We keep getting asked to count fish around harbour works and wind farms without netting them, and renting the gear eats the margin. I'd like us to build our own seabed observatory: a lander on the end of a shore cable, with a turning sonar to find the fish and a stereo camera on a pan and tilt head for species and length. We need two a year. We repair them ourselves on the quay, so common spares matter. Aim for under €60,000 in parts each, without the bought instruments.

It works down to 40 m in salt water and stays down for a year. Expect 1 m/s of current and anything from mud that carries only 3 kPa, with a loose top 120 mm, to scattered stones. It has to fit a 2.6 by 2.6 m deck space, stand no more than 1.7 m high without its lifting gear, and weigh under 350 kg dry. The boat's crane takes 1 tonne. The crew will grab any tube or bracket, so those must take a 300 N pull. The cable gives 48 V and we can spend 200 W. Everything electrical is IP68.

The sonar weighs about 12 kg, has a 292 mm dome, and bolts down with four M6 on a 116 mm circle. There's also a current profiler with a 150 mm barrel, a 76 mm echo sounder, two 60 mm probes and three 45 mm sensors. Sonar and cameras should each turn through at least 300°, end to end within 25 seconds, and the cameras tilt at least 8° up and down. Leave capacity for another 8 kg on the cameras and 15 kg on the sonar mount. If the power drops, the cameras must not flop over.

The designer's answer:

**What the seabed and the boat ask**

1. **Load cases.** I size at 350 kg dry. With about 100 L displaced, that is 250 kg in water. At 1 m/s, 1.2 m² of frontal area gives ½ × 1025 × 1.2 = 615 N; taken at 0.8 m height, it tips with 490 N m. On deck, tubes and brackets see 300 N.

2. **Three feet.** Four feet rock on stones; three always stand. The foot centres lie on a 770 mm radius, so the tipping line is 385 mm from the middle. At the expected 280 kg dry, 180 kg in water holds with 180 × 9.81 × 0.385 = 680 N m.

3. **Dished feet, 1 m across.** The worst foot carries 818 N of weight and 425 N from the current. A flat 600 mm plate would press with 4.4 kPa and sink. A 1,000 mm dish settles about 70 mm into the firmer mud until its contact area suffices; with the loose 120 mm on top that is 190 mm, and its rim stands 221 mm above its bottom. The shape is a standard tank end, spun from 4 mm S235. Mild steel with paint serves the cost aim, because the feet are the heaviest steel here. A 154 mm spike under each dish reaches through the loose layer.

4. **Water in the dishes.** Each holds about 118 L, so the crane first lifts 280 + 360 = 640 kg. Six 50 mm holes drain a dish in about a quarter of a minute. Three M16 eyes of 700 kg each carry the bridle. If only two slings pull, each takes 640 × 9.81 / 2 / cos 26° = 3.5 kN, half the rating for a straight pull and 71% of the 500 kg that holds for a slanting one. That 500 kg holds only in the plane of the ring, so each eye stands in line with its sling; a shim under its collar, chosen at assembly, lets it sit tight there.

**A frame that lifts straight**

5. **Upright posts, then legs leaning in 15.5°.** Straight legs would put the sling's pull 34° off their axis; leaning, it is about 10° off. Posts and legs are 42.4 × 3.2 mm tube, rails 33.7 × 2.6 mm, all 316 and TIG welded. If a dish's rim is set down gently on a stone with a third of 350 kg, the post bends to about 180 MPa at its drain hole, against a yield near 205 MPa. That is the tightest point in a landing; a hard landing at twice the force would bend the post.

6. **The sonar stands on three struts.** Their lines meet near z = 1,185 mm, so with one bolt at each end the column could rock about that point. Two M8 bolts at each end stop that. The dome's centre lies 45 mm above the upper rails' axes.

7. **The camera head hangs on a 30 mm pole**, tied to the front rail by a stay. With its extra payload it weighs about 27 kg, 92 mm beside the pole: 24 N m, or 21 MPa.

**Turning things under water for a year**

8. **Oil-filled drives.** A dry drive's shaft seal would hold back 4 bar at 40 m. Filled with oil and fed by a spring-loaded piston, the seals see only 0.2 to 0.7 bar, outwards. The price is filling and bleeding. A rod on the piston shows the oil level.

9. **One drive pattern, three times.** Pan, tilt and sonar share motor, reducer, main bearing and board, which cuts spares and cost.
   - Motor and 120:1 strain wave set: 0.25 × 120 × 0.65 = 19.5 N m, rated at 19. The 2.7 A limit allows 35 N m briefly, above the reducer's 24 N m rating but under its momentary peak of 75.
   - Tilt needs 17 kg × 9.81 × 0.118 m × sin 11° = 4 N m, and 7 N m if the lander stands on a 10° slope. The sounder, ahead of the axis, adds 0.65 × 9.81 × 0.085 = 0.5 N m.
   - Pan needs about 3 N m for 0.06 m² of camera side, 0.1 m off the axis in the current.
   - The crossed roller bearing is rated 7.2 kN. A 24 kg head with its weight 100 mm off the axis loads it with about 1 kN, moment and weight together.

10. **Tilt through mitre gears.** A drive directly on the tilt axis would save the gears, but its 55 mm seal would face the sea. Here the drive's output stays in the head's oil and only a 17 mm shaft comes out. The gears add 0.2° of play. A 0.5 N m brake on the tilt rotor holds the cameras when power fails; the upright axes need none.

11. **Travel ends before metal meets.** The front upper rail crosses over the cameras. A pin in a groove stops the tilt at 12° down and 11° up, where the cameras pass about 6 mm under the rail.

**Dry rooms, heat and leads**

12. **Two housings of 150 × 132 mm hollow bar.** One takes power, the other data. Acetal caps do not corrode. At 0.4 MPa a cap sees 1.25 × 0.4 × 68² / 18² = 7 MPa, about twice that beside a central hole. An aluminium bridge takes the converter's heat to the tube wall.

13. **Zinc.** One 2.9 kg anode on each post gives 8.7 × 780 × 0.85 / 0.33 A = 17,500 h, two years. Acetal, with nylon bushes round the sonar's screws, keeps the aluminium sonar and the titanium fluorometer off the stainless structure.

14. **Leads that turn.** The sonar's lead makes nearly two and a half loose turns round a spool. The head's four leads hang in loops about 850 mm long, where the farthest pose asks for 690, and are tied on both sides. Two fixed hoses carry oil from the compensator through the sonar drive to the pan drive; its hollow hub feeds the head.

**Making two a year**

No moulds or castings pay at this volume.
- Frame: tube sawn, notched and drilled to drain; plate laser cut.
- Drives, caps and canisters: turned, with bearing and seal seats cut in one chucking where the shape allows.
- Head, cradle and clamps: milled from block or plate.
- Trays, camera sleds and sounder bracket: cut flat and bent.
- Bought: instruments, motors, reducers, gears, bearings, seals, brake, connectors, anodes, lifting gear, electronic modules.

**Assembly and service**

1. Weld the lower tier, posts, legs and upper tier; pickle, passivate, plug the tube ends.
2. Bolt on the feet, four M10 each, then the anodes.
3. Strap in the profiler and both housings with U-bolts.
4. Build the drives; bolt the sonar column to its struts.
5. Fit the stay, then the pan drive with head, tilt drive, arm, cradle and cameras.
6. Clamp on probes and canisters, and turn the clamps' set screws into the holes in the tubes.
7. Evacuate, fill and bleed the oil; tie the leads; run every axis to its stops.

Fill and bleed points stay in reach on the finished lander, and lids have jacking threads.

**Check against the brief**

- Deck space: met, 2.33 × 2.16 m of 2.6 × 2.6. Height: met, 1.50 m of 1.7, or 1.52 m on its deck blocks.
- Dry mass: met, 280 kg of 350, estimated from the sizes; weigh the first one.
- Crane: met, 640 kg of 1,000 with full dishes. Suction in mud is to be tested.
- Current: to be tested; estimated 490 N m against 680. It slides where the ground grips with less than 615 / 1,766 = 0.35 of its weight, so the spikes' hold is to be tested too.
- Soft mud: to be tested; about 190 mm of settling by calculation, 120 of them in the loose top, under a rim of 221 mm.
- Stones: missed in a hard landing, otherwise to be tested; by calculation the post takes a stone under the rim in a gentle landing, but bends at twice the force, and the 4 mm dish may dent. The posts need twice their section modulus, which brings the 360 MPa of such a landing back to 180 and adds a few kilograms; the foot flanges, legs and rails that meet them have to be worked out for the same force.
- Instruments: met, each has a mount of its size, and the sonar its four M6 on a 116 mm circle. Spares: the three drives share most of theirs.
- 300 N pull: missed at the cable junction, and the mitre gears, the tilt reducer and the pan drive's tab are still to be checked. The sounder bracket is 8 mm thick: pulled at its outer edge, its foot sees 300 N × 130 mm / 416 mm³ = 94 MPa, where 5 mm would see 240 MPa and bend. The pole, counted without its stay, sees (300 × 0.64 + 24) N m / 1,155 mm³ = 187 MPa when a tilted camera is pulled at its top edge. That is too near the yield of 205, so its wall must grow from 2 to 2.5 mm, which gives 157 MPa. The 6 mm tab that carries the pan drive bends at its holes with 300 N × 0.24 m / 457 mm³ = 158 MPa and is twisted besides; how thick it must be has to be worked out. At the top edge of a camera's end the pull makes up to 300 N × 0.23 m = 69 N m, nearly three times the tilt reducer's rating; the reducers are ordered with a momentary peak rating of 75 N m. The cameras' own 4 N m leave only 2 of that, so a stronger reducer, or a brake that slips first, must be found, and the mitre gears must be checked for the same pull. The tilt shaft's 12 mm square sees 69 N m / 359 mm³ = 192 MPa of shear, and the pinion shaft at its keyway 69 N m / 473 mm³ = 146 MPa. 316 yields at about 118, so both shafts are of duplex stainless steel, which yields at about 260. By friction alone a canister's clamp would hold 2 × 0.15 × 2.7 kN × 15 mm = 12 N m and turn about its stub at 90 N. A set screw through the clamp into the tube takes the rest of the pull's 39 N m: 27 N m / 15 mm = 1.8 kN, or 150 MPa on the stub's wall. The other instruments' clamps and the stay's foot are pinned in the same way. The cable junction's clamp is not, and may turn about its strut: pinned, 300 N × 96 mm = 29 N m would twist the strut's two flattened ends at 14.4 N m / 115 mm³ = 125 MPa of shear, past yield. How to hold it has to be worked out.
- 40 m and IP68: to be pressure tested, chiefly the acetal caps, which creep.
- A year down: zinc lasts two at 0.33 A; the real current demand and seal wear are to be tested. Nothing in the model keeps growth off the camera windows yet; a wiper or a lamp for that has to be chosen.
- 48 V: met, the converter takes it and gives 24 V. 200 W: to be tested. Instruments and computers take 70 W, three drives 3 × 0.25 N m × 50 rad/s = 38 W at their shafts and the brake 7 W; with 10% lost in the converter that is 128 W before winding losses.
- Turning: met, 340° on both axes where 300° are asked. Leg tops and slings still shadow some bearings.
- End to end in 25 s: 14 s at 24°/s; to be tested in cold oil.
- Tilt: met, 11° down and 10° up against 8°. The 6 mm under the rail must be checked after welding.
- 8 kg extra on the cameras: met for torque, 7.5 N m of 19, and for the pole, 21 MPa of 205, but the yoke passes only about 26 mm under the rail, so there is little room on top. Where the extra load bolts on is still to be drawn. 15 kg on the sonar: to be tested for rocking on the crane.
- Power loss: met by the tilt brake, which holds at least 0.5 N m × 120 = 60 N m, and more by the reducer's friction, where the cameras ask for 7.5.
- Cost: not costed; the parts list must be priced against the €60,000 before release. Shared drives, mild steel feet and stock tube serve it.

Other weak spots: on deck the lander would stand on 4 mm spike tips, and loose planks could let it slide or topple onto the crew. So each lander comes with three deck blocks of bolted oak planks, 400 mm square and 170 mm high. A 130 mm hole through each takes the spike, and the dish rests on the hole's edge with the tip 16 mm off the deck. The lander must be lashed down on them. The blocks are loose gear and not drawn. The aluminium clamps on stainless tubes, one of them round the titanium tide gauge, rely on their anodising and the frame's zinc; whether these last the year must be seen in a sea trial. By friction alone the stay's foot would hold 2 × 0.15 × 8 kN × 17 mm = 41 N m on the round front rail and slip at about 150 N. Its set screw takes the rest of a 300 N pull at the top of the stay: (82 − 41) N m / 17 mm = 2.4 kN, or 155 MPa on the rail's wall. A 300 N pull at the cameras can load the stay with more than that, and the set screw may then mark the rail; with its thicker wall the pole holds without the stay. The heading sensor sits among the drives' magnets, so it works by gyro alone and north comes from the profiler's compass.

The model that follows still has the weaker posts, the pole's 2 mm wall and the junction's unpinned clamp. Nothing is released for building until these three are settled and the mitre gears, the tilt reducer and the pan drive's tab checked.

design.py (build123d, millimetres) builds the pieces and their assembly, and ends with product, the parts list, where each made piece names the folder of its shop programs. Its other words: bodies: what moves as one, the first standing still; joins: how the copies of a body hold; joints: a tree, each at 0 in the pose drawn; holds_by: the pair that keeps a setting, or hand, or load; stops: copies that meet at the end of a range; couples: gears, screws, belts and cables; springs: their two ends; cables: drawn only; order: each copy with the way it comes from, and how far; show: about six seconds of the product at work; digs: goes into the ground; yearly: how many are made in a year; spec: the ratings, loads, sizes and flows of such a product; drives: what moves each axis; tools: tool points with their payload; unit: two parts of one bought reducer or screw. Part 1 of 5:

FILE: design.py
"""A cabled seabed fish observatory: tripod lander with a turning sonar and a stereo camera on a pan and tilt head."""
import math
from collections import defaultdict

from build123d import *


# Deck coordinates: x points out of the camera side, y runs along that side, z is up from the spike tips.
DECK_TURN = 210
LEG_A, LEG_B, LEG_C = CORNERS = (-60, 60, 180)
SIDES = (0, 120, 240)

# Feet
FOOT_R = 770
DISH_D, DISH_RIM_Z, DISH_CROWN, DISH_KNUCKLE = 1000, 375, 1000, 100
DISH_T, DISH_FLAT = 4, 130
SPIKE_D, SPIKE_L, SPIKE_TIP = 120, 154, 4
SPIKE_PILOT, SPIKE_PILOT_L = 40, 14
FOOT_HUB_D, FOOT_HUB_T, FOOT_FLANGE_T, FOOT_BOLT_R = 126, 16, 10, 44
FLOOD_D, FLOOD_R, FLOOD_HOLES = 50, 100, 6  # a dish floods as it goes down, and drains in a quarter of a minute as it comes up
ANODE_D, ANODE_T, ANODE_WELL, ANODE_WEB = 130, 35, 32, 13  # 8.7 kg of zinc give the frame 0.33 A for two years
ANODE_R, ANODE_Z, ANODE_LUG_W, ANODE_LUG_T = 105, 270, 36, 10  # on the post, clear of the silt in the dish
FOOT_HUB_Z = SPIKE_L + DISH_T
POST_Z = FOOT_HUB_Z + FOOT_HUB_T + FOOT_FLANGE_T

# Frame
LEG_D, RAIL_D, POLE_D = 42.4, 33.7, 30
LEG_WALL, RAIL_WALL, POLE_WALL, VENT = 3.2, 2.6, 2, 4.5
LOW_Z, KNEE_Z, UP_Z, TOP_Z, LEAN = 635, 680, 1305, 1430, 15.5
LEG_CAP_T, LEG_CAP_SPIGOT = 6, 26
LEG_L = round((TOP_Z - KNEE_Z) / math.cos(math.radians(LEAN))) - LEG_CAP_T
UP_R = FOOT_R - (UP_Z - KNEE_Z) * math.tan(math.radians(LEAN))
BOX_W, BOX_H, BOX_WALL, BOX_R = 40, 20, 2, 3
FRONT_CROSS_X, REAR_CROSS_X = -70, -270
PAD_L, PAD_XS = 204, (200, -170)
CRUSH_D, CRUSH_WALL = 12, 1.5  # sleeves that keep the U-bolts' nuts from crushing the box tubes
POLE_X, POLE_Y, POLE_Z0, POLE_Z1 = 178, 281, 467, 1041
STUB_H = 66
TAB_T, TAB_W, TAB_H, TAB_PITCH, TAB_HOLE_X, CAN_LUG_T = 6, 29, 96, 40, 15, 10
STAY_Y, STAY_Z, STAY_D, STAY_BOX, STAY_Z0, STAY_Z1 = 320, 884, 20, 30, 595, 908
STAY_CLAMP_H, STAY_CLAMP_FRONT = 38, 45
LOW_OUTRIGGER_L, LOW_OUTRIGGER_TURN, UP_OUTRIGGER_L, UP_OUTRIGGER_TURN = 555, 188, 295, 168
UP_OUTRIGGER_Z, OUTRIGGER_ASIDE, OUTRIGGER_START = 1295, 8, 8
BRIDLE_Z = 2615
EYE_OD, EYE_ID, EYE_H = 63, 35, 62  # DIN 580 M16
EYE_SHIM_T = 1  # chosen at assembly: the thread's pitch of 2 makes it half a turn
HOOK_WIRE, HOOK_BOWL, HOOK_BACK, HOOK_TIP, HOOK_EYE_Z, HOOK_EYE_R, HOOK_EYE_WIRE = 18, 30, 35, 165, 70, 17, 12

# Clamps
SLIT = 2
CLAMP_WALL, CLAMP_T = 7, 20
CLAMP_GRIP = 0.06  # twin clamps are bored this much under what they hold
LEG_CLAMP_SPAN, POLE_CLAMP_SPAN, STRUT_CLAMP_SPAN, PROBE_D = 72, 85, 70, 60
RAIL_CLAMP_W, RAIL_CLAMP_H, RAIL_CLAMP_T, RAIL_CLAMP_BOLTS = 60, 24, 30, 46
SENSOR_D, HANGER_DROP, HANGER_NECK, HANGER_EAR, HANGER_SLIT = 45, 79, 30, 14, 5
POD_HANGER_DROP, POD_HANGER_T, POD_HANGER_NECK, POD_HANGER_BOLTS = 54, 26, 66, 50
SADDLE_DROP, SADDLE_W, SADDLE_H, SADDLE_T = 93, 184, 56, 30
U_BOLT_D, U_BOLT_LEG, U_BOLT_THREAD = 8, 128, 30
SET_HOLE = 6.2  # in the tubes, for the M6 set screws that pin the clamps

# Drive, along its own axis from the can's bottom; the three drives share these pieces
DRIVE_D, CAN_L = 88, 78
CAN_BORE, CAN_FLOOR, BRAKE_ROOM = 80, 7, 27
PORT_R, OIL_PORT_TURN = 26, 115
TILT_BLEED_R = 35.5  # the lying can's port reaches the crown of its bore
CAN_SCREW_Z, CAN_SCREW_SINK = 71.5, 0.2
CAN_MOUTH, CAN_SEAT_TOP = 82, 65  # the O-rings pass the screw holes untouched, and meet a cone behind them
BOARD_D, BOARD_T, BOARD_Z, MOTOR_BOLT_R = 72, 1.6, 15, 28
BOARD_PLUG_R, HOME_PLUG, BRAKE_PLUG, SUPPLY_PLUG_R = 35, 58, 180, 15
SHIELD_Z, MOTOR_Z, MOTOR_D, MOTOR_FLANGE_Z, MOTOR_FLANGE_D, MOTOR_FLANGE_R = 23, 27, 62, 49.5, 76, 34.5
SHIELD_PILOT_L, MOTOR_PILOT_L, MOTOR_RECESS_Z = 3.5, 2.5, 55  # clear of the chamfers, the pilots bear over 2.7 and 1.9
STATOR_D, STATOR_BORE, STATOR_Z, STACK, WINDING, ROTOR_BORE, AIR_GAP = 50, 35, 35.8, 8, 4, 26, 0.6
ROTOR_BEARING, REAR_BEARING_Z, FRONT_BEARING_Z, ROTOR_FLOAT = (8, 16, 5), 25, 49, 0.2  # 688
MAGNET_D, MAGNET_T, MAGNET_Z = 6, 2.5, 17.5  # magnetised across its diameter, 1.4 over the encoder chip
BRAKE_D, BRAKE_L, BRAKE_BOLT_R, BRAKE_BORE = 46, 25, 20, 8
GEAR_HEAD_Z, SPLINE_Z, GEAR_WALL_Z, GEAR_HEAD_TOP = 53.5, 67, 72.5, 92  # the cap's spigot bears over 2.2 in the main bearing's seat
SPLINE_D, SPLINE_W, SPLINE_BOLT_R, SPLINE_PD, CUP_L = 60, 6.5, 27, 43.2, 21.4  # size 17 strain wave set
CUP_BOSS_D, CUP_BOSS_T, CUP_BORE, CUP_BOLT_R, WAVE_HUB_L, CUP_WASHER_T, FRICTION_SHIM_T = 27.2, 3.6, 11, 9.5, 4.6, 2, 0.2
LOCK_RING_Z, LEAD_R, LEAD_HOLE = 73, 32.5, 3.2
HOME_Z, HOME_RING_D, HOME_RING_T, HOME_ROOM_D, HOME_TAB, HOME_MAGNET_T = 77, 60, 2, 63, 5, 1.5
HOME_SWITCH_D, HOME_SWITCH_L, HOME_SWITCH_TOP, HOME_EDGE = 3, 20, 79, 5  # the magnet's edge passes the switch within 5 degrees of mid-travel on every axis
MAIN_BEARING, MAIN_BEARING_Z = (50, 66, 8), 80  # crossed rollers
ROLLER_GAP, SHAFT_ABUTMENT, CAP_ABUTMENT = (56, 58), 53.5, 61  # its rings lie flush, so each shoulder keeps to its own ring
CAP_TOP, CAP_BOLT_R, CAP_SCREW_Z, MAIN_SEAL, MAIN_SEAL_Z = 108, 39.5, 97, (55, 68, 8), 97.5
RETAINER, RETAINER_GAP, RETAINER_GROOVE = (64.5, 70.5, 1.1), 20, 1.2  # a snap ring keeps the seal in against the oil
AIR_WAY, AIR_WAY_TURNS, AIR_NOTCH, MOTOR_AIR_R, HUB_AIR_R = 3.2, (120, 240), 5, 22, 18  # each room lets its air out at its top, upright or lying
NIPPLE, NIPPLE_DEEP, BLEED_WAY, CAP_BLEED_Z, CAP_BLEED_TURN = 5, 8.5, 2, 96, 285  # bleed nipples stand out sideways, in reach on the finished lander
HUB_D, HUB_TOP, HUB_BOLT_R, HUB_PILOT, HUB_SKIRT = 55, 116.5, 19, 20, 45
HUB_CONE_W, HUB_CONE_L = 2.2, 3.8  # leads the shaft seal on (DIN 3760), and is the seat of the head's O-ring
HUB_VENT, HUB_VENT_Z, HUB_VENT_TURN, HUB_BORE_TOP, OIL_WAY = 2.5, 96.7, 30, 99, 7  # joins the hub's bore to the room under the seal
DOWEL_D, DOWEL_L, DOWEL_IN = 4, 12, 7  # clocks what an output hub carries
ADAPTER_FACE, ADAPTER_D, ADAPTER_L, ADAPTER_SCREW_Z = 100.5, 72, 20, 105
ADAPTER_SEAL_D, ADAPTER_STEP = 70, 7.5  # stepped like the cans
CUP_Z = SPLINE_Z + CUP_L
HUB_FACE = CUP_Z + FRICTION_SHIM_T
WAVE_Z = SPLINE_Z - SPLINE_W - WAVE_HUB_L
SPACER_Z = FRONT_BEARING_Z + ROTOR_BEARING[2]
CAP_Z = MAIN_BEARING_Z + MAIN_BEARING[2]
CAN_RINGS = (GEAR_HEAD_Z + 2.5, GEAR_HEAD_Z + 7.5)
ADAPTER_RINGS = (ADAPTER_FACE + 10, ADAPTER_FACE + 14.5)
RETAINER_Z = MAIN_SEAL_Z + MAIN_SEAL[2]
BEARING_SPACER_T = MAIN_BEARING_Z - HOME_Z - HOME_RING_T

# Travel of the axes, and the stops just beyond it. The front rail crosses over the head; on either tilt stop the cameras pass 6 under it, at any pan
PAN_RANGE, PAN_STOP, TILT_RANGE, TILT_STOPS = 170, 172, (-11, 10), (-12, 11)
STOP_PIN, STOP_TURN, STOP_GROOVE, STOP_DEEP, STOP_PIN_IN, PAN_PIN_L, SONAR_PIN_L = 6, 15, 7, 6, 11, 18, 24  # in the seal caps; 890 N at the drives' peak
TILT_PIN, TILT_PIN_L, TILT_PIN_R, TILT_GROOVE, TILT_GROOVE_Y = 10, 30, 31, 10.4, -36  # in the arm; 1130 N

# Camera head, about the point where pan and tilt axes cross
PAN_X, PAN_Y, TILT_Z = 270, 273, 1095
HEAD_D, HEAD_H, NOSE_D, NOSE_L, HEAD_BLEND, LID_T, LID_BOLT_R = 90, 46, 86, 66, 5, 10, 40.5
HEAD_SEAT, LID_RISER_D, LID_RISER_R = -39, 4.5, 28
ROOM_D, ROOM_FLOOR, ROOM_NEAR, ROOM_FAR, ROOM_R, NOSE_BORE, NOSE_FLOOR, LID_SPIGOT = 72, -33, 33, -28, 11, 56, 18, 7
GLAND_Y, GLAND_D, GLAND_L, GLAND_THREAD, GLAND_NECK, GLAND_FLATS = -38, 44, 16, 36, 33.6, 41
BLIND_BEARING, GLAND_BEARING = (15, 28, 7), (17, 30, 7)  # 6902 and 6903
BLIND_RELIEF_D, BLIND_RELIEF_DEEP = 24, 7.7
GLAND_SEAL, GLAND_LIP_D, GLAND_LIP_T = (17, 26, 6), 21, 1.5  # the seal goes in from the oil's side, up to a lip
MITRE_M, MITRE_TEETH, MITRE_FACE, MITRE_FRONT, MITRE_BACK, MITRE_BORE = 2, 24, 10, 18.5, 32.5, 15
MITRE_BACKLASH, SHIM_T, GEAR_SHIM_D = 0.08, 0.5, 18  # 0.2 degrees, set by a shim behind each gear
KEY_W, KEY_L, KEY_SEAT, HUB_KEYWAY = 5, 14, 3, 2.3  # DIN 6885 B; the shaft's flank bears 71 MPa at the rated torque and 130 at the peak
ARM_SQUARE, ARM_END_D, ARM_CONE_L = 12, 15, 1.8  # the square passes inside the seal's lip, which then climbs a cone
TILT_DRIVE_TURN = 120  # brings an air way and the can's bleed port to the top
PINION_FLANGE_D, PINION_FLANGE_T = 50, 6
ARM_Y, ARM_T, ARM_BOSS, ARM_W, ARM_BOLTS = -56, 12, 44, 60, 40
CRADLE_Z, CRADLE_L, CRADLE_W, CRADLE_TOP = 70, 70, 196, 102
YOKE_W, YOKE_Z0, YOKE_SEAT, YOKE_Z1 = 120, 140, 152, 163
CAMERA_Z, BASELINE = 118, 110
CAMERA_X = -160  # the plugs at the rear ends clear the sonar at any pan and tilt
CAMERA_TIE_X, CAN_TIE_X, CRADLE_ANODE_Z = -100, 135, 86
SOUNDER_X, SOUNDER_Y, SOUNDER_Z, SOUNDER_D, SOUNDER_L, SOUNDER_BOLT_R, SOUNDER_OPENING = 40, -164, 16, 76, 90, 26, 26
BRACKET_T, BRACKET_R, BRACKET_Z0, BRACKET_Z1, BRACKET_BACK, BRACKET_BOLTS = 8, 8, 12, 62, -14, (20, 52)  # rides on the arm
HUB_X = NOSE_L - (HUB_TOP - ADAPTER_FACE)
PAN_Z = TILT_Z + HEAD_SEAT - HUB_TOP

# Cameras, along their axis from the tube's rear end
CAMERA_D, CAMERA_TAIL_D, CAMERA_TAIL_L, CAMERA_L = 82, 76, 116, 320
CAMERA_BORE, CAMERA_SEAT, CAMERA_SPIGOT, CAMERA_RINGS = 56, 58, 16, (4, 9.5)
CAMERA_CAP_T, CAMERA_BOLT_R = 8, 33.5
CAMERA_PURGE_R, CAMERA_ANODE_R, CAMERA_DESICCANT_Z = 19, 22, 90
BEZEL_THREAD, BEZEL_GRIP, BEZEL_LIP, BEZEL_OPENING, WINDOW_D, WINDOW_T = 76, 16, 6, 50, 64, 10
WINDOW_SEAL_D, WINDOW_SEAL_DEEP, WINDOW_CONE_W, WINDOW_CONE_L, WINDOW_RING_T = 67.2, 5, 0.8, 2.2, 1.5  # a 20 degree cone leads the O-ring in
SLED_T, SLED_W, SLED_BOLTS, IMAGER_W, IMAGER_L, IMAGER_Z, LENS_D, LENS_L, LENS_RING_L = 2, 36, 26, 35, 45, 202, 40, 58, 10

# Sonar
SONAR_X, SONAR_BASE_Z, SONAR_BASE_T, SONAR_BASE_D = 70, 949, 5, 172
SLEEVE_D, SLEEVE_WALL, SLEEVE_TOP = 160, 3, 1120
SPOOL_L, SPOOL_FOOT_D, SPOOL_FOOT_T, SPOOL_BORE = 56, 90, 9, 14
SONAR_FLANGE_D, SONAR_FLANGE_T, SONAR_SINK, SONAR_BOLT_R, SONAR_D = 136, 10, 5.5, 58, 140
ISOLATOR_T, BUSH_D, BUSH_COLLAR_D, BUSH_COLLAR_T = 2, 8, 12, 2  # they part the aluminium sonar from the steel
SONAR_PORT_R, SONAR_PORT_BACK, PLUG_WINDOW_W, PLUG_WINDOW_L = 46, 12, 23, 26
COIL_R, COIL_TURNS, COIL_EXIT_R, COIL_EXIT_D, COIL_EXIT_TURN = 47, 2, 62, 22, 135
COLLAR_D, COLLAR_Z, COLLAR_TOP, DOME_D, DOME_Z = 172, 1123, 1230, 292, 1350
FILLER_D, FILLER_H = 18, 3
STRUT_D, STRUT_WALL, STRUT_FLAT, STRUT_END, STRUT_BOLTS, LUG_T, LUG_REACH, SLEEVE_LUG_R = 16, 2, 52, 14, 22, 6, 50, 104
STRUT_VENT, STRUT_VENT_AT = 3, 80
STRUT_TOPS = (1000, 1050, 1050)
POD_X, POD_Y, POD_L, POD_HANGER_X = 112, 70, 100, 165
SONAR_DRIVE_Z, SONAR_TURN = SONAR_BASE_Z - CAP_TOP, -90
SPOOL_Z = SONAR_DRIVE_Z + HUB_TOP
SONAR_FLANGE_Z = SPOOL_Z + SPOOL_L
SONAR_Z = SONAR_FLANGE_Z + SONAR_FLANGE_T + ISOLATOR_T

# Canisters and oil compensator
CANISTER_L, CANISTER_TOP, CANISTER_LID_T, CANISTER_BOLT_R = 165, 770, 10, 40
CANISTER_CLAMP_Z, CANISTER_BEAD_D, CANISTER_BEAD_W = 677, 92, 4
SCALLOP_W, SCALLOP_DEEP = 8.5, 4.2  # the lids' screw heads lie in scallops of the rim
CANISTER_Z = CANISTER_TOP - CANISTER_L - CANISTER_LID_T
CANISTER_BEAD_Z = CANISTER_CLAMP_Z + CLAMP_T / 2 - CANISTER_Z  # the bead rests on the clamp
CANISTER_BORE, CANISTER_FLOOR, CANISTER_SPIGOT, CANISTER_RINGS, LID_PORT_R = 72, 8, 14, (-11.5, -6), 24
PISTON_Z, PISTON_L, PISTON_STROKE, PISTON_RING_Z, SPRING_D, SPRING_WIRE, SPRING_SEAT = 52, 18, 16, 8, 50, 4, 3
SPRING_COILS, SPRING_FREE = 4, 82  # 92 to 276 N keep the oil 0.2 to 0.7 bar above the sea
PISTON_CORD, PISTON_PLAY = 3.5, 0.4
POT_D, POT_T, POT_STUD, REED_D, REED_L, REED_R, REED_TOP = 10, 4.5, 6, 8, 14, 12, 1  # the magnet comes at the reed end on, and closes it halfway from the fill mark to empty
GAUGE_ROD_D, GAUGE_ROD_R, GAUGE_ROD_PLAY, GAUGE_STUD, GAUGE_STUD_L, GAUGE_TICK = 8, 15, 0.2, 5, 8, 1  # shows how full the pod is, and keeps the piston from turning
POD_HOSE_R = 29  # at the crown of the bore
WIRING_D, WIRING_DEEP = 36, 11  # room in a lid for the connector's leads
PISTON_SKIRT = PISTON_Z - PISTON_STROKE - CANISTER_FLOOR
SPRING_L = PISTON_Z - CANISTER_FLOOR + 2 * SPRING_SEAT
GAUGE_ROD_L = PISTON_Z + SPRING_SEAT + PISTON_STROKE

# Electronics housings, along their axis from the middle
HOUSING_D, HOUSING_L, RING_D, RING_GRIP, RING_LIP, RING_OPENING = 150, 580, 168, 22, 8, 115
HOUSING_WALL, HOUSING_SEAT, HOUSING_THREAD = 9, 136, 148  # hollow bar 150 x 132 leaves 2 mm a side to bore the seats
PRY_DEEP, PRY_H = 3, 2.5
END_D, END_T, END_SPIGOT, END_RECESS_D, END_FLOOR, END_RINGS, END_PORT_R = 144, 8, 22, 118, 18, (-18, -10), 47
POWER_X, POWER_Y, DATA_X, DATA_Y = -16, -172, -186, 25
TRAY_T, TRAY_W, TRAY_NECK, TRAY_Y, TRAY_END, TRAY_BOLTS, DISC_BOLTS, DISC_T = 2, 120, 46, -14, 235, 26, 84, 10
OUTLET_W, OUTLET_L, OUTLET_Z, OUTLET_LIFT, MODULE_W, MODULE_L, MODULE_H, MODULE_ZS = 100, 160, -130, 12, 90, 110, 36, (15, 145)
OUTLET_INLET = 9  # from the board's edge to its upright 24 V plug
# A bridge leads the heat of converter or computer to the tube's wall, 0.33 K a watt to the sea: the converter's 32 W at full load warm it by 11 K
BRIDGE_D, BRIDGE_H, BRIDGE_CHANNEL, BRIDGE_LIP_D, BRIDGE_LIP_W = 127, 76, 94, 129, 4
GAP_PAD_T, GAP_PAD_W, GAP_PAD_L = 3, 72, 100  # the bore squeezes it by 0.5
TRAY_Z = -HOUSING_L / 2 - END_T - RING_LIP + END_FLOOR
DATA_Z = LOW_Z + BOX_H / 2 + SADDLE_DROP
POWER_Z = DATA_Z + BOX_H

# Instruments
PROFILER_X, PROFILER_Z, PROFILER_H, PROFILER_HEAD_D, PROFILER_CAP_D = -390, 1155, 335, 200, 185
PROBE_Z, PROBE_L, PROBE_CLAMPS = 115, 320, (130, 420)
FLUOROMETER_Z, FLUOROMETER_L, FLUOROMETER_CLAMPS = 200, 330, (215, 390)
LIGHT_SENSOR_Y, TURBIDITY_ALONG, HYDROPHONE_Y = -225, 130, 465
CANISTER_STUBS = ((0, 542), (120, 35))  # side, and how far along its rail
GAUGE_L, GAUGE_TURN = 92, 72
JUNCTION_D, JUNCTION_L, JUNCTION_ALONG = 38, 56, 135

# Standard parts. Screws are A4-80, those of the reducers 12.9; screws without a lock nut, the lock rings and the gland are set with threadlocker.
CLEAR = {3: 3.4, 4: 4.5, 5: 5.5, 6: 6.6, 8: 9, 10: 11}
CAP_HEAD = {3: (5.5, 2.5), 4: (7, 3), 5: (8.5, 4), 6: (10, 5), 8: (13, 6)}  # ISO 4762: head, key
WASHER = {6: (6.4, 12, 1.6), 8: (8.4, 16, 1.6), 10: (10.5, 20, 2)}  # ISO 7089
LOCK_NUT = {8: (13, 6.8, 9.2)}  # ISO 7040
SUNK_HEAD = 2.24  # ISO 10642
PORT, OIL_PORT, PORT_PITCH = 12, 8, 1
BULKHEAD_HEX, BULKHEAD_L, BULKHEAD_D, PLUG_D, PLUG_L, ELBOW_Z, ELBOW_L = 5, 18, 14, 20, 55, 27, 30
SHORE_PORT, SHORE_BARREL = 5, 16  # the 48 V inlet has pins and a barrel of its own, which no 24 V plug or outlet takes
JUMPER_D, MAIN_CABLE_D, BUNDLE, TIE_W, THIN_TIE_W, TIE_T = 6, 12, 15, 7.6, 3.6, 1.8
GROMMET_BORE, GROMMET_LIP = 8, 2
BUTTON_ANODE, STUD_ANODE, ANODE_STUD_L, ANODE_HOLE = (18, 12), (40, 25), 8, 12  # diameter and height, on an M6 stud
TUBE_PLUG_DEEP, TUBE_PLUG_SKIN, TUBE_PLUG_GRIP = 13, 1.6, 0.03  # the ribs as the tube's wall bends them
SEAT_GRIP, JOURNAL_GRIP = 0.01, 0.005  # M7 seats and k5 journals of pressed bearings
PIN_GRIP, PIN_PLAY = 0.01, 0.02  # reamed holes that hold a dowel, and that slip over one
LEAD_IN = 0.6  # width of the 30 degree cone at a milled sealing bore
STILL, GROOVE, SLIDING, SLIDING_GROOVE = 0.8, 1.35, 0.85, 1.2  # depth and width of an O-ring's groove in cords, at rest and on a piston

UP = (Align.CENTER, Align.CENTER, Align.MIN)
DOWN = (Align.CENTER, Align.CENTER, Align.MAX)
X, Y, Z = Vector(1, 0, 0), Vector(0, 1, 0), Vector(0, 0, 1)
FLIP = Rot(180, 0, 0)


def polar(r, angle, z=0):
    return Vector(r * math.cos(math.radians(angle)), r * math.sin(math.radians(angle)), z)


def facing(point, way, x_dir=None):
    """A place whose z points that way."""
    return Plane(origin=point, z_dir=way, x_dir=x_dir).location


def around(r, count, z=0, start=0):
    return [Pos(polar(r, start + 360 * k / count, z)) for k in range(count)]


def radial(r, count, z, start=0):
    return [facing(polar(r, a, z), polar(1, a), Z) for a in (start + 360 * k / count for k in range(count))]


def section(*corners):
    """Half section of a turned piece from its corners: (diameter, z), or (diameter, z, chamfer)."""
    points, spots = [], [Vector(c[0] / 2, 0, c[1]) for c in corners]
    for k, (corner, spot) in enumerate(zip(corners, spots)):
        sides = (spots[k - 1], spots[(k + 1) % len(spots)])
        points += [spot + (side - spot).normalized() * corner[2] for side in sides] if len(corner) > 2 else [spot]
    return Face(Wire.make_polygon(points))


def grooves(d, bore, cord, starts, depth=STILL, wide=GROOVE):
    """Corners of the O-ring grooves in a spigot of diameter d that seals in this bore."""
    root = bore - 2 * depth * cord
    return [c for z in starts for c in ((d, z), (root, z), (root, z + wide * cord), (d, z + wide * cord))]


def stop_arc(r, pin, groove, first, last):
    """The middle line of a groove whose ends a pin on this radius meets at these angles."""
    play = math.degrees((groove - pin) / 2 / r)
    return Edge.make_three_point_arc(*[polar(r, angle) for angle in (first + play, (first + last) / 2, last - play)])


PAN_ARC = stop_arc(CAP_BOLT_R, STOP_PIN, STOP_GROOVE, STOP_TURN - PAN_STOP, STOP_TURN + PAN_STOP)
TILT_ARC = stop_arc(TILT_PIN_R, TILT_PIN, TILT_GROOVE, *[90 + angle for angle in TILT_STOPS])


def box_section(w, h):
    outer, inner = Wire.make_rect(w, h), Wire.make_rect(w - 2 * BOX_WALL, h - 2 * BOX_WALL)
    return Face(outer.fillet_2d(BOX_R, outer.vertices()), [inner.fillet_2d(BOX_R - BOX_WALL, inner.vertices())])


def tube_section(d, wall):
    return Face(Wire.make_circle(d / 2), [Wire.make_circle(d / 2 - wall)])


# ---------------------------------------------------------------- feet

def dish_profile(offset):
    """Flat's edge, crown's end, knuckle's end and rim as (r, z), on the inside (0) or the outside (DISH_T)."""
    ring = DISH_D / 2 - DISH_T - DISH_KNUCKLE
    centre = FOOT_HUB_Z + math.sqrt(DISH_CROWN ** 2 - (DISH_FLAT / 2) ** 2)
    turn, crown = math.asin(ring / (DISH_CROWN - DISH_KNUCKLE)), DISH_CROWN + offset
    flat = FOOT_HUB_Z - offset
    return [(math.sqrt(crown ** 2 - (centre - flat) ** 2), flat), (crown * math.sin(turn), centre - crown * math.cos(turn)),
            (ring + DISH_KNUCKLE + offset, centre - (DISH_CROWN - DISH_KNUCKLE) * math.cos(turn)), (ring + DISH_KNUCKLE + offset, DISH_RIM_Z)]


FLOOD_PLACES = around(FLOOD_R, FLOOD_HOLES, FOOT_HUB_Z)


def make_dish():
    with BuildPart() as dish:
        with BuildSketch(Plane.XZ):
            with BuildLine():
                for offset in (0, DISH_T):
                    flat, crown, knuckle, rim = dish_profile(offset)
                    Line((SPIKE_PILOT / 2, flat[1]), flat)
                    RadiusArc(flat, crown, -(DISH_CROWN + offset))
                    RadiusArc(crown, knuckle, -(DISH_KNUCKLE + offset))
                    Line(knuckle, rim)
                Line((DISH_D / 2 - DISH_T, DISH_RIM_Z), (DISH_D / 2, DISH_RIM_Z))
                Line((SPIKE_PILOT / 2, SPIKE_L), (SPIKE_PILOT / 2, FOOT_HUB_Z))
            make_face()
        revolve(axis=Axis.Z)
        with Locations(*FLOOD_PLACES):
            Hole(FLOOD_D / 2, 15)
    return dish.part


def make_spike():
    pilot, top = SPIKE_PILOT - 0.5, SPIKE_L + SPIKE_PILOT_L
    with BuildPart() as spike:
        revolve(section((0, 0), (SPIKE_TIP, 0), (SPIKE_D, SPIKE_L - 3), (SPIKE_D, SPIKE_L), (pilot, SPIKE_L), (pilot, top, 1), (0, top)), Axis.Z)
    return spike.part


def make_foot_hub():
    with BuildPart() as hub:
        revolve(section((SPIKE_PILOT, 0, 1), (FOOT_HUB_D, 0), (FOOT_HUB_D, FOOT_HUB_T, 1), (SPIKE_PILOT, FOOT_HUB_T)), Axis.Z)
        with PolarLocations(FOOT_BOLT_R, 4, 45):
            Hole(10 / 2)
    return hub.part


def make_foot_flange():
    with BuildPart() as flange:
        with BuildSketch():
            Circle(FOOT_HUB_D / 2 - 5)
            with PolarLocations(FOOT_BOLT_R, 4, 45):
                Circle(CLEAR[10] / 2, mode=Mode.SUBTRACT)
        extrude(amount=FOOT_FLANGE_T)
    return flange.part


def make_anode_lug():
    with BuildPart() as lug:
        with BuildSketch():
            Rectangle(ANODE_R, ANODE_LUG_W, align=(Align.MAX, Align.CENTER))
            Circle(LEG_D / 2, mode=Mode.SUBTRACT)
            with Locations((-ANODE_R, 0)):
                Circle(ANODE_LUG_W / 2)
                Circle(10 / 2, mode=Mode.SUBTRACT)
        extrude(amount=ANODE_LUG_T)
    return lug.part


# ---------------------------------------------------------------- frame: TIG welded, and drilled to flood and drain

def make_post():
    length = KNEE_Z - POST_Z
    with BuildPart() as post:
        extrude(tube_section(LEG_D, LEG_WALL), length + 10, dir=Z)
        split(bisect_by=Plane(Pos(0, 0, length) * Rot(0, -LEAN / 2, 0)), keep=Keep.BOTTOM)
        with Locations(facing((-LEG_D / 2, 0, 20), -X)):
            Hole(VENT / 2, 2 * LEG_WALL)
    return post.part


def make_leg():
    with BuildPart() as leg:
        extrude(Pos(0, 0, -10) * tube_section(LEG_D, LEG_WALL), LEG_L + 10, dir=Z)
        split(bisect_by=Plane(Rot(0, LEAN / 2, 0)), keep=Keep.TOP)
        with Locations(*[facing((0, LEG_D / 2, z), Y) for z in (PROBE_CLAMPS[0], FLUOROMETER_CLAMPS[0])]):
            Hole(SET_HOLE / 2, 2 * LEG_WALL)
        with Locations(facing((-LEG_D / 2, 0, LEG_L - 45), -X)):
            Hole(VENT / 2, 2 * LEG_WALL)
    return leg.part


def make_leg_cap():
    spigot = LEG_D - 2 * LEG_WALL - 0.5
    with BuildPart() as cap:
        revolve(section((16, -LEG_CAP_SPIGOT), (spigot, -LEG_CAP_SPIGOT, 1), (spigot, 0), (LEG_D, 0), (LEG_D, LEG_CAP_T, 1), (16, LEG_CAP_T)), Axis.Z)
    return cap.part


def rail_end(radius, lean, end):
    """The leg's axis at one end of a rail that lies along y, with x along the mitre between two rails."""
    return Pos(0, end * radius * math.sin(math.radians(60)), 0) * Rot(0, 0, end * 60) * Rot(0, -lean, 0)


def rail(radius, lean, *pins):
    half = radius * math.sin(math.radians(60))
    with BuildPart() as tube:
        extrude(Plane.XZ * tube_section(RAIL_D, RAIL_WALL), half, both=True)
        with Locations(*pins):
            Hole(SET_HOLE / 2, 2 * RAIL_WALL)
        for end in (-1, 1):
            with Locations(rail_end(radius, lean, end)):
                Cylinder(LEG_D / 2, 100, mode=Mode.SUBTRACT)
                Box(100, 50, 100, align=(Align.CENTER, Align.MIN if end > 0 else Align.MAX, Align.CENTER), mode=Mode.SUBTRACT)
            with Locations((0, end * (half - 80), -RAIL_D / 2)):
                Hole(VENT / 2, 2 * RAIL_WALL)
    return tube.part


def make_lower_rail():
    return rail(FOOT_R, 0, facing((0, HYDROPHONE_Y, -RAIL_D / 2), -Z), facing((-RAIL_D / 2, STAY_Y, 0), -X))


def make_upper_rail():
    return rail(UP_R, LEAN, *[facing((0, along, RAIL_D / 2), Z) for along in (LIGHT_SENSOR_Y, TURBIDITY_ALONG)])


def cross_end(x, end):
    """The axis of the lower rail that a cross member at x meets."""
    return facing((0, end * (FOOT_R + x) * math.tan(math.radians(30)), 0), polar(1, end * 30), Z)


U_BOLT_LEGS = around((HOUSING_D + U_BOLT_D) / 2, 2, 0, 90)
CRUSH_HOLE, CRUSH_SINK = CRUSH_D + 0.2, CRUSH_D + 2  # the countersinks take the sleeves' welds, which are dressed flush
CRUSH_SEATS = [leg * facing(way * BOX_H / 2, way) for leg in U_BOLT_LEGS for way in (Z, -Z)]


def cross_member(x):
    with BuildPart() as member:
        extrude(Plane.XZ * box_section(BOX_W, BOX_H), cross_end(x, 1).position.Y, both=True)
        with Locations(cross_end(x, -1), cross_end(x, 1)):
            Cylinder(RAIL_D / 2, 120, mode=Mode.SUBTRACT)
        for end in (-1, 1):
            split(bisect_by=Plane(cross_end(x, end).position, z_dir=polar(1, end * 120)), keep=Keep.BOTTOM)
        with Locations(*[Pos(0, DATA_Y, 0) * seat for seat in CRUSH_SEATS]):
            CounterSinkHole(CRUSH_HOLE / 2, CRUSH_SINK / 2, 2 * BOX_WALL, 90)
        with Locations(*[(0, end * (cross_end(x, 1).position.Y - 60), -BOX_H / 2) for end in (-1, 1)]):
            Hole(VENT / 2, 2 * BOX_WALL)
    return member.part


def make_front_cross_member():
    return cross_member(FRONT_CROSS_X)


def make_rear_cross_member():
    return cross_member(REAR_CROSS_X)


def make_bearer():
    with BuildPart() as bearer:
        extrude(Plane.YZ.offset(FRONT_CROSS_X + BOX_W / 2) * box_section(BOX_W, BOX_H), FOOT_R / 2 - FRONT_CROSS_X - BOX_W / 2, dir=X)
        with Locations(facing((FOOT_R / 2, 0, 0), Y)):
            Cylinder(RAIL_D / 2, 2 * BOX_W, mode=Mode.SUBTRACT)
        with Locations((POLE_X, 0, 0)):  # takes the pole, or drains
            Hole(POLE_D / 2 + 0.1)
    return bearer.part


def make_short_bearer():
    with BuildPart() as bearer:
        extrude(Plane.YZ * box_section(BOX_W, BOX_H), (FRONT_CROSS_X - REAR_CROSS_X - BOX_W) / 2, both=True)
        with Locations((0, 0, -BOX_H / 2)):
            Hole(VENT / 2, 2 * BOX_WALL)
    return bearer.part


def make_saddle_bar():
    with BuildPart() as bar:
        extrude(Plane.XZ * box_section(BOX_W, BOX_H), PAD_L / 2, both=True)
        with Locations(*CRUSH_SEATS):
            CounterSinkHole(CRUSH_HOLE / 2, CRUSH_SINK / 2, 2 * BOX_WALL, 90)
        with Locations(*around(PAD_L / 4, 2, -BOX_H / 2, 90)):
            Hole(VENT / 2, 2 * BOX_WALL)
    return bar.part


def make_crush_sleeve():
    with BuildPart() as sleeve:
        extrude(tube_section(CRUSH_D, CRUSH_WALL), BOX_H, dir=Z)
    return sleeve.part


def make_pole():
    with BuildPart() as pole:
        extrude(tube_section(POLE_D, POLE_WALL), POLE_Z1 - POLE_Z0, dir=Z)
        with Locations(Rot(0, 0, GAUGE_TURN) * facing((0, POLE_D / 2, GAUGE_L - 20), Y)):
            Hole(SET_HOLE / 2, 2 * POLE_WALL)
    return pole.part


def make_stub():
    with BuildPart() as stub:
        extrude(tube_section(POLE_D, POLE_WALL), STUB_H, dir=Z)
        Cylinder(RAIL_D / 2, 2 * POLE_D, rotation=(90, 0, 0), mode=Mode.SUBTRACT)
        with Locations(facing((0, POLE_D / 2, CANISTER_CLAMP_Z - LOW_Z), Y)):
            Hole(SET_HOLE / 2, 2 * POLE_WALL)
        with Locations(facing((-POLE_D / 2, 0, RAIL_D / 2 + 1), -X)):
            Hole(VENT / 2, 2 * POLE_WALL)
    return stub.part


def make_pole_tab():
    with BuildPart() as tab:
        with BuildSketch():
            Rectangle(TAB_W, TAB_H, align=(Align.MIN, Align.CENTER))
            fillet(vertices().group_by(Axis.X)[-1], 5)
            with Locations((TAB_HOLE_X, 0)):
                with GridLocations(0, TAB_PITCH, 1, 3):
                    Circle(CLEAR[6] / 2, mode=Mode.SUBTRACT)
        extrude(amount=TAB_T)
    return tab.part


def make_can_lug():
    """Welded to the pan drive's can before that is finish-bored, and bolted to the pole's tab."""
    reach = PAN_X - DRIVE_D / 2 - POLE_X - POLE_D / 2
    with BuildPart() as lug:
        with BuildSketch():
            Polygon((5, -TAB_H / 2), (reach, -TAB_H / 2), (reach, -10), (reach - 7, 0), (reach - 7, TAB_H / 2), (5, TAB_H / 2), align=None)
            with Locations((TAB_HOLE_X, 0)):
                with GridLocations(0, 2 * TAB_PITCH, 1, 2):
                    Circle(6 / 2, mode=Mode.SUBTRACT)
        extrude(amount=CAN_LUG_T)
    return lug.part


def outrigger_notches(place, leg, rail):
    """The axes of leg B and of the rail beside it as the outrigger in this place sees them, each with its diameter and half the length of its cut."""
    return [(place.inverse() * leg, LEG_D, 30), (place.inverse() * rail * facing((0, 40, 0), -Y), RAIL_D, 45)]


def outrigger(length, *seat):
    """Box tube on edge, for further instruments and for tying cables."""
    with BuildPart() as bar:
        extrude(Plane.YZ.offset(OUTRIGGER_START) * box_section(BOX_W, BOX_H), length - OUTRIGGER_START, dir=X)
        for axis, d, half in outrigger_notches(*seat):
            with Locations(axis):
                Cylinder(d / 2, 2 * half, mode=Mode.SUBTRACT)
        with Locations(*[facing((x, -BOX_W / 2, 0), -Y) for x in (90, length - 25)]):
            Hole(VENT / 2, 2 * BOX_WALL)
    return bar.part


def make_lower_outrigger():
    return outrigger(LOW_OUTRIGGER_L, *LOW_OUTRIGGER_SEAT)


def make_upper_outrigger():
    return outrigger(UP_OUTRIGGER_L, *UP_OUTRIGGER_SEAT)


def make_rail_lug():
    last = LUG_REACH + STRUT_BOLTS
    with BuildPart() as lug:
        with BuildSketch():
            Polygon((4, -27), (last + 4, -14), (last + 14, -6), (last + 14, 6), (last + 4, 14), (4, 27), align=None)
            Circle(RAIL_D / 2, mode=Mode.SUBTRACT)
            with Locations((LUG_REACH, 0), (last, 0)):
                Circle(CLEAR[8] / 2, mode=Mode.SUBTRACT)
        extrude(amount=LUG_T)
    return lug.part


def strut_line(k):
    """A strut's run inward from its rail's axis, and its rise."""
    return FOOT_R / 2 - SONAR_X * math.cos(math.radians(SIDES[k])) - SLEEVE_LUG_R, STRUT_TOPS[k] - LOW_Z


def sleeve_lug(k):
    """x points away from the sleeve, y down."""
    first = Vector(SLEEVE_LUG_R - SLEEVE_D / 2, 0)
    last = first + Vector(strut_line(k)).normalized() * STRUT_BOLTS
    with BuildPart() as lug:
        with BuildSketch():
            Polygon((0, -16), first + (10, -16), last + (17, 2), last + (6, 14), (0, last.Y + 14), align=None)
            fillet(vertices().filter_by(lambda v: v.X > 1), 8)
            with Locations(first, last):
                Circle(CLEAR[8] / 2, mode=Mode.SUBTRACT)
        extrude(amount=LUG_T)
    return lug.part


def make_front_sleeve_lug():
    return sleeve_lug(0)


def make_rear_sleeve_lug():
    return sleeve_lug(1)


def strut_length(k):
    return math.hypot(*strut_line(k)) - LUG_REACH + 2 * STRUT_END


def strut_holes(length):
    return STRUT_END, STRUT_END + STRUT_BOLTS, length - STRUT_END - STRUT_BOLTS, length - STRUT_END


def strut(length):
    """Tube along z whose ends are pressed flat across x; two bolts at each end keep the column from rocking."""
    wide, taper = math.pi * (STRUT_D - STRUT_WALL) / 2 + STRUT_WALL, 1.2 * STRUT_D
    with BuildPart() as tube:
        extrude(Pos(0, 0, STRUT_FLAT + taper) * tube_section(STRUT_D, STRUT_WALL), length - 2 * (STRUT_FLAT + taper), dir=Z)
        for end, way in ((0, 1), (length, -1)):
            with BuildSketch(Plane.XY.offset(end)):
                SlotOverall(wide, 2 * STRUT_WALL, rotation=90)
            extrude(amount=way * STRUT_FLAT)
            with BuildSketch(Plane.XY.offset(end + way * STRUT_FLAT)):
                SlotOverall(wide, 2 * STRUT_WALL, rotation=90)
            with BuildSketch(Plane.XY.offset(end + way * (STRUT_FLAT + taper))):
                SlotOverall(STRUT_D + 0.01, STRUT_D, rotation=90)
            loft()
            with Locations(facing((0, 0, end + way * STRUT_VENT_AT), X)):
                Hole(STRUT_VENT / 2)
        with Locations(*[facing((0, 0, z), X) for z in strut_holes(length)]):
            Hole(CLEAR[8] / 2)
    return tube.part


def make_front_strut():
    return strut(strut_length(0))


def make_rear_strut():
    return strut(strut_length(1))


def make_stay_post():
    with BuildPart() as post:
        extrude(Pos(0, 0, STAY_Z0) * box_section(STAY_BOX, STAY_BOX), STAY_Z1 - STAY_Z0, dir=Z)
        with Locations(facing((0, 0, STAY_Z), X)):
            Hole(CLEAR[8] / 2)
        with Locations(STAY_ENTRY):  # the rod passes the near wall, and bears on the far one
            Hole(STAY_HOLE / 2, 2 * BOX_WALL)
    return post.part


STAY_HOLE, STAY_ENTRY = STAY_D + 1, facing((-STAY_BOX / 2, 0, STAY_Z), -X)
STAY_L = FOOT_R / 2 + RAIL_CLAMP_H + STAY_BOX - BOX_WALL - POLE_X - STAY_CLAMP_FRONT


def make_stay_rod():
    with BuildPart() as rod:
        revolve(section((0, -14), (10, -14, 1), (10, -3), (7.8, -3), (7.8, 0), (STAY_D, 0, 0.5), (STAY_D, STAY_L, 0.5), (8, STAY_L), (8, STAY_L - 20), (0, STAY_L - 20)), Axis.Z)
    return rod.part


def make_stay_clamp():
    offset, low = STAY_Y - POLE_Y, -RAIL_CLAMP_W / 2
    with BuildPart() as clamp:
        with BuildSketch():
            Polygon((SLIT / 2, low), (26, low), (STAY_CLAMP_FRONT, -12), (STAY_CLAMP_FRONT, offset + 14), (SLIT / 2, offset + 14), align=None)
            fillet(vertices().filter_by(lambda v: v.X > SLIT and v.Y < 0), 7)
            Circle(POLE_D / 2, mode=Mode.SUBTRACT)
        extrude(amount=STAY_CLAMP_H / 2, both=True)
        with Locations(facing((STAY_CLAMP_FRONT, offset, 0), X)):
            Hole(10 / 2, 19)
        with Locations(*[facing((SLIT / 2, side * RAIL_CLAMP_BOLTS / 2, 0), -X) for side in (-1, 1)]):
            Hole(6 / 2, 18.5)
    return clamp.part


# ---------------------------------------------------------------- clamps

TWINS = {"Leg clamp": (LEG_D, PROBE_D, LEG_CLAMP_SPAN), "Pole clamp": (POLE_D, DRIVE_D, POLE_CLAMP_SPAN), "Strut clamp": (STRUT_D, JUNCTION_D, STRUT_CLAMP_SPAN)}


def twin_bolt(tube, unit, span):
    """Where a twin clamp's bolt stands between the bores, and how high its seat lies."""
    return (tube / 2 + span - unit / 2) / 2, tube / 2 + CLAMP_WALL


def twin_clamp(tube, unit, span, hole):
    """One half of a clamp that holds a round unit beside a tube."""
    bolt, high = twin_bolt(tube, unit, span)
    with BuildPart() as half:
        with BuildSketch():
            with Locations((span / 2, 0)):
                SlotCenterToCenter(span, 2 * high)
            with Locations((span, 0)):
                Circle(unit / 2 + CLAMP_WALL)
            fillet(vertices().filter_by(lambda v: 0 < v.X < span and abs(abs(v.Y) - high) < 0.01), 5)
            Circle((tube - CLAMP_GRIP) / 2, mode=Mode.SUBTRACT)
            with Locations((span, 0)):
                Circle((unit - CLAMP_GRIP) / 2, mode=Mode.SUBTRACT)
            split(bisect_by=Plane.XZ.offset(-SLIT / 2), keep=Keep.BOTTOM)
        extrude(amount=CLAMP_T / 2, both=True)
        if hole > 6 and tube > STRUT_D:  # the front half takes the set screw that pins it to its tube
            with Locations(facing((0, high, 0), Y)):
                Hole(6 / 2, CLAMP_WALL + 2)
        with Locations(facing((bolt, 0, 0), Y)):
            Hole(hole / 2)
    return half.part


def make_leg_clamp():
    return twin_clamp(*TWINS["Leg clamp"], CLEAR[6])


def make_leg_clamp_back():
    return twin_clamp(*TWINS["Leg clamp"], 6)


def make_pole_clamp():
    return twin_clamp(*TWINS["Pole clamp"], CLEAR[6])


def make_pole_clamp_back():
    return twin_clamp(*TWINS["Pole clamp"], 6)


def make_strut_clamp():
    return twin_clamp(*TWINS["Strut clamp"], CLEAR[6])


def make_strut_clamp_back():
    return twin_clamp(*TWINS["Strut clamp"], 6)


def clamp_block(bore, thick, hole):
    with BuildPart() as half:
        with BuildSketch():
            with Locations((0, SLIT / 2)):
                Rectangle(RAIL_CLAMP_W, RAIL_CLAMP_H - SLIT / 2, align=(Align.CENTER, Align.MIN))
            Circle(bore / 2, mode=Mode.SUBTRACT)
        extrude(amount=thick / 2, both=True)
        with Locations(*[facing((side * RAIL_CLAMP_BOLTS / 2, 0, 0), Y) for side in (-1, 1)]):
            Hole(hole / 2)
    return half.part


def make_rail_clamp():
    with BuildPart() as half:
        add(clamp_block(RAIL_D, RAIL_CLAMP_T, CLEAR[6]))
        with Locations(facing((0, RAIL_CLAMP_H, 0), Y)):  # takes the set screw that pins it to the rail
            Hole(6 / 2, RAIL_CLAMP_H - RAIL_D / 2 + 2)
    return half.part


def make_rail_clamp_back():
    return clamp_block(RAIL_D, RAIL_CLAMP_T, 6)


def make_stay_clamp_back():
    return clamp_block(POLE_D, STAY_CLAMP_H, CLEAR[6])


def pinch_y(bore):
    return -bore / 2 - CLAMP_WALL - HANGER_EAR / 2


def hanger(bore, drop, neck, length, bolts, deep):
    """Slit ring along z that hangs from a flat face at y = drop."""
    with BuildPart() as ring:
        with BuildSketch():
            Circle(bore / 2 + CLAMP_WALL)
            Rectangle(neck, drop, align=(Align.CENTER, Align.MIN))
            Rectangle(26, bore / 2 + CLAMP_WALL + HANGER_EAR, align=(Align.CENTER, Align.MAX))
            fillet(vertices().filter_by(lambda v: abs(math.hypot(v.X, v.Y) - bore / 2 - CLAMP_WALL) < 0.01 and abs(v.Y) > 1), 8.5)
            Circle(bore / 2, mode=Mode.SUBTRACT)
            Rectangle(HANGER_SLIT, bore, align=(Align.CENTER, Align.MAX), mode=Mode.SUBTRACT)
        extrude(amount=length / 2, both=True)
        with Locations(*[facing((x, drop, z), Y) for x, z in bolts]):
            Hole(6 / 2, deep)
        with Locations(facing((0, pinch_y(bore), 0), X)):
            Cylinder(CLEAR[6] / 2, 20, align=UP, mode=Mode.SUBTRACT)
            Cylinder(6 / 2, 20, align=DOWN, mode=Mode.SUBTRACT)
    return ring.part


def make_sensor_hanger():
    with BuildPart() as holder:
        add(hanger(SENSOR_D, HANGER_DROP - SLIT / 2, HANGER_NECK, RAIL_CLAMP_W, [(0, side * RAIL_CLAMP_BOLTS / 2) for side in (-1, 1)], 19))
        with Locations(facing((0, HANGER_DROP, 0), X)):  # seat on the rail
            Hole(RAIL_D / 2)
    return holder.part


def make_pod_hanger():
    return hanger(DRIVE_D, POD_HANGER_DROP, POD_HANGER_NECK, POD_HANGER_T, [(side * POD_HANGER_BOLTS / 2, 0) for side in (-1, 1)], 14.5)


def make_saddle():
    with BuildPart() as saddle:
        with BuildSketch():
            with Locations((0, -SADDLE_DROP)):
                Rectangle(SADDLE_W, SADDLE_H, align=(Align.CENTER, Align.MIN))
            Circle(HOUSING_D / 2, mode=Mode.SUBTRACT)
        extrude(amount=SADDLE_T / 2, both=True)
        with Locations(*[facing((side * (HOUSING_D + U_BOLT_D) / 2, 0, 0), Y) for side in (-1, 1)]):
            Hole(CLEAR[8] / 2)
    return saddle.part


def make_u_bolt():
    r = (HOUSING_D + U_BOLT_D) / 2
    with BuildPart() as bolt:
        with BuildLine():
            Line((r, -U_BOLT_LEG), (r, 0))
            CenterArc((0, 0), r, 0, 180)
            Line((-r, 0), (-r, -U_BOLT_LEG))
        with BuildSketch(Plane((r, -U_BOLT_LEG, 0), z_dir=Y)):
            Circle(U_BOLT_D / 2)
        sweep()
    return bolt.part


# ---------------------------------------------------------------- drive

CAN_PORTS, TILT_BLEED = [polar(PORT_R, side * OIL_PORT_TURN) for side in (-1, 1)], polar(TILT_BLEED_R, -TILT_DRIVE_TURN)
CAP_BLEED, = radial(DRIVE_D / 2, 1, CAP_BLEED_Z, CAP_BLEED_TURN)


def rim_slots(r, wide, turns, z):
    """Slots that run out to a rim from round ends on this radius."""
    with BuildSketch(Plane.XY.offset(z)) as slots:
        with Locations(*[Rot(0, 0, turn) * Pos(r + wide, 0) for turn in turns]):
            SlotCenterToCenter(2 * wide, wide)
    return slots.sketch


def can(longer, oil_ports):
    sink = SUNK_HEAD * 3 / 2 + CAN_SCREW_SINK
    with BuildPart() as cup:
        revolve(section((0, -longer), (DRIVE_D, -longer, 1), (DRIVE_D, CAN_L, 0.3), (CAN_MOUTH, CAN_L, 0.5), (CAN_MOUTH, CAN_SEAT_TOP + 2), (CAN_BORE, CAN_SEAT_TOP),
                        (CAN_BORE, CAN_FLOOR - longer), (0, CAN_FLOOR - longer)), Axis.Z)
        with Locations((PORT_R, 0, 0)):
            Hole(PORT / 2)
        with Locations(*oil_ports):
            Hole(OIL_PORT / 2)
        with Locations(*radial(DRIVE_D / 2, 6, CAN_SCREW_Z, 30)):
            CounterSinkHole(CLEAR[3] / 2, sink, 6, 90)
    return cup.part


def make_sonar_can():
    return can(0, CAN_PORTS)


def make_pan_can():
    return can(0, CAN_PORTS)


def make_tilt_can():
    return can(BRAKE_ROOM, [TILT_BLEED])

def make_gear_head():
    spigot, collar, step, seat = CAN_BORE - 0.1, CAN_MOUTH - 0.1, CAN_SEAT_TOP + 2.5, MAIN_BEARING[1]
    with BuildPart() as head:
        revolve(section((SPLINE_D, GEAR_HEAD_Z, 0.3), (spigot, GEAR_HEAD_Z, 0.8), *grooves(spigot, CAN_BORE, 2, CAN_RINGS), (spigot, step), (collar, step, 0.5), (collar, CAN_L), (DRIVE_D, CAN_L, 0.3), (DRIVE_D, GEAR_HEAD_TOP, 0.3),
                        (seat + 4.6, GEAR_HEAD_TOP), (seat + 4.6, GEAR_HEAD_TOP - 1.2), (seat, GEAR_HEAD_TOP - 1.2, 0.3), (seat, MAIN_BEARING_Z),
                        (HOME_ROOM_D, MAIN_BEARING_Z), (HOME_ROOM_D, HOME_Z - 0.5), (59, HOME_Z - 0.5), (59, GEAR_WALL_Z), (45, GEAR_WALL_Z), (45, SPLINE_Z), (SPLINE_D, SPLINE_Z)), Axis.Z)
        with Locations(*around(SPLINE_BOLT_R, 12, SPLINE_Z, 15)):
            Hole(3 / 2, GEAR_WALL_Z - SPLINE_Z)
        with Locations(*around(MOTOR_FLANGE_R, 4, GEAR_HEAD_Z, 45)):
            Hole(3 / 2, 8)
        with Locations(*around(CAP_BOLT_R, 6, GEAR_HEAD_TOP)):
            Hole(3 / 2, 9)
        with Locations(*radial(collar / 2, 6, CAN_SCREW_Z, 30)):
            Hole(3 / 2, 7)
        with Locations((LEAD_R, 0, GEAR_HEAD_Z)):  # takes the home switch
            Hole(LEAD_HOLE / 2, HOME_SWITCH_TOP - GEAR_HEAD_Z)
        with Locations(*[polar(LEAD_R, turn, GEAR_HEAD_Z) for turn in AIR_WAY_TURNS]):  # from the can's roof to the room under the main bearing
            Hole(AIR_WAY / 2, HOME_SWITCH_TOP - GEAR_HEAD_Z)
    return head.part


def make_seal_cap():
    """Its spigot, like the tilt adapter's, is faced to suit at assembly, and clamps the main bearing's outer ring."""
    spigot, seat, groove = MAIN_BEARING[1] - 0.04, MAIN_SEAL[1], RETAINER[1] + 0.1
    with BuildPart() as cap:
        revolve(section((CAP_ABUTMENT, CAP_Z), (spigot, CAP_Z, 0.3), (spigot, GEAR_HEAD_TOP), (DRIVE_D, GEAR_HEAD_TOP, 0.3), (DRIVE_D, CAP_TOP, 0.5), (seat, CAP_TOP, 0.5),
                        (seat, RETAINER_Z + RETAINER_GROOVE), (groove, RETAINER_Z + RETAINER_GROOVE), (groove, RETAINER_Z), (seat, RETAINER_Z), (seat, MAIN_SEAL_Z), (CAP_ABUTMENT, MAIN_SEAL_Z)), Axis.Z)
        with Locations(*around(CAP_BOLT_R, 6, CAP_TOP)):
            CounterBoreHole(CLEAR[3] / 2, 6 / 2, CAP_TOP - CAP_SCREW_Z)
        with Locations(*around(CAP_BOLT_R, 6, CAP_TOP, 30)):  # mounting face
            Hole(4 / 2, 10)
        with Locations(polar(CAP_BOLT_R, STOP_TURN, CAP_TOP)):
            Hole((STOP_PIN - PIN_GRIP) / 2)
        with Locations(CAP_BLEED):  # from just under the seal
            CounterBoreHole(BLEED_WAY / 2, NIPPLE / 2, NIPPLE_DEEP, (DRIVE_D - HUB_D) / 2)
    return cap.part


def make_tilt_adapter():
    pilot, collar, spigot = MAIN_BEARING[1] - 0.04, ADAPTER_D - 0.1, ADAPTER_SEAL_D - 0.1
    step, top = ADAPTER_FACE + ADAPTER_STEP - 0.3, ADAPTER_FACE + ADAPTER_L
    with BuildPart() as cap:
        revolve(section((CAP_ABUTMENT, CAP_Z), (pilot, CAP_Z, 0.3), (pilot, GEAR_HEAD_TOP), (DRIVE_D, GEAR_HEAD_TOP, 0.3), (DRIVE_D, ADAPTER_FACE, 1), (collar, ADAPTER_FACE), (collar, step, 0.5), (spigot, step),
                        *grooves(spigot, ADAPTER_SEAL_D, 2, ADAPTER_RINGS), (spigot, top, 0.8), (NOSE_BORE, top), (NOSE_BORE, CAP_Z + 3), (CAP_ABUTMENT, CAP_Z + 3)), Axis.Z)
        with Locations(*around(CAP_BOLT_R, 6, ADAPTER_FACE)):
            CounterBoreHole(CLEAR[3] / 2, 6 / 2, ADAPTER_FACE - CAP_SCREW_Z)
        with Locations(*radial(collar / 2, 6, ADAPTER_SCREW_Z, 30)):
            Hole(3 / 2, 6.2)
    return cap.part
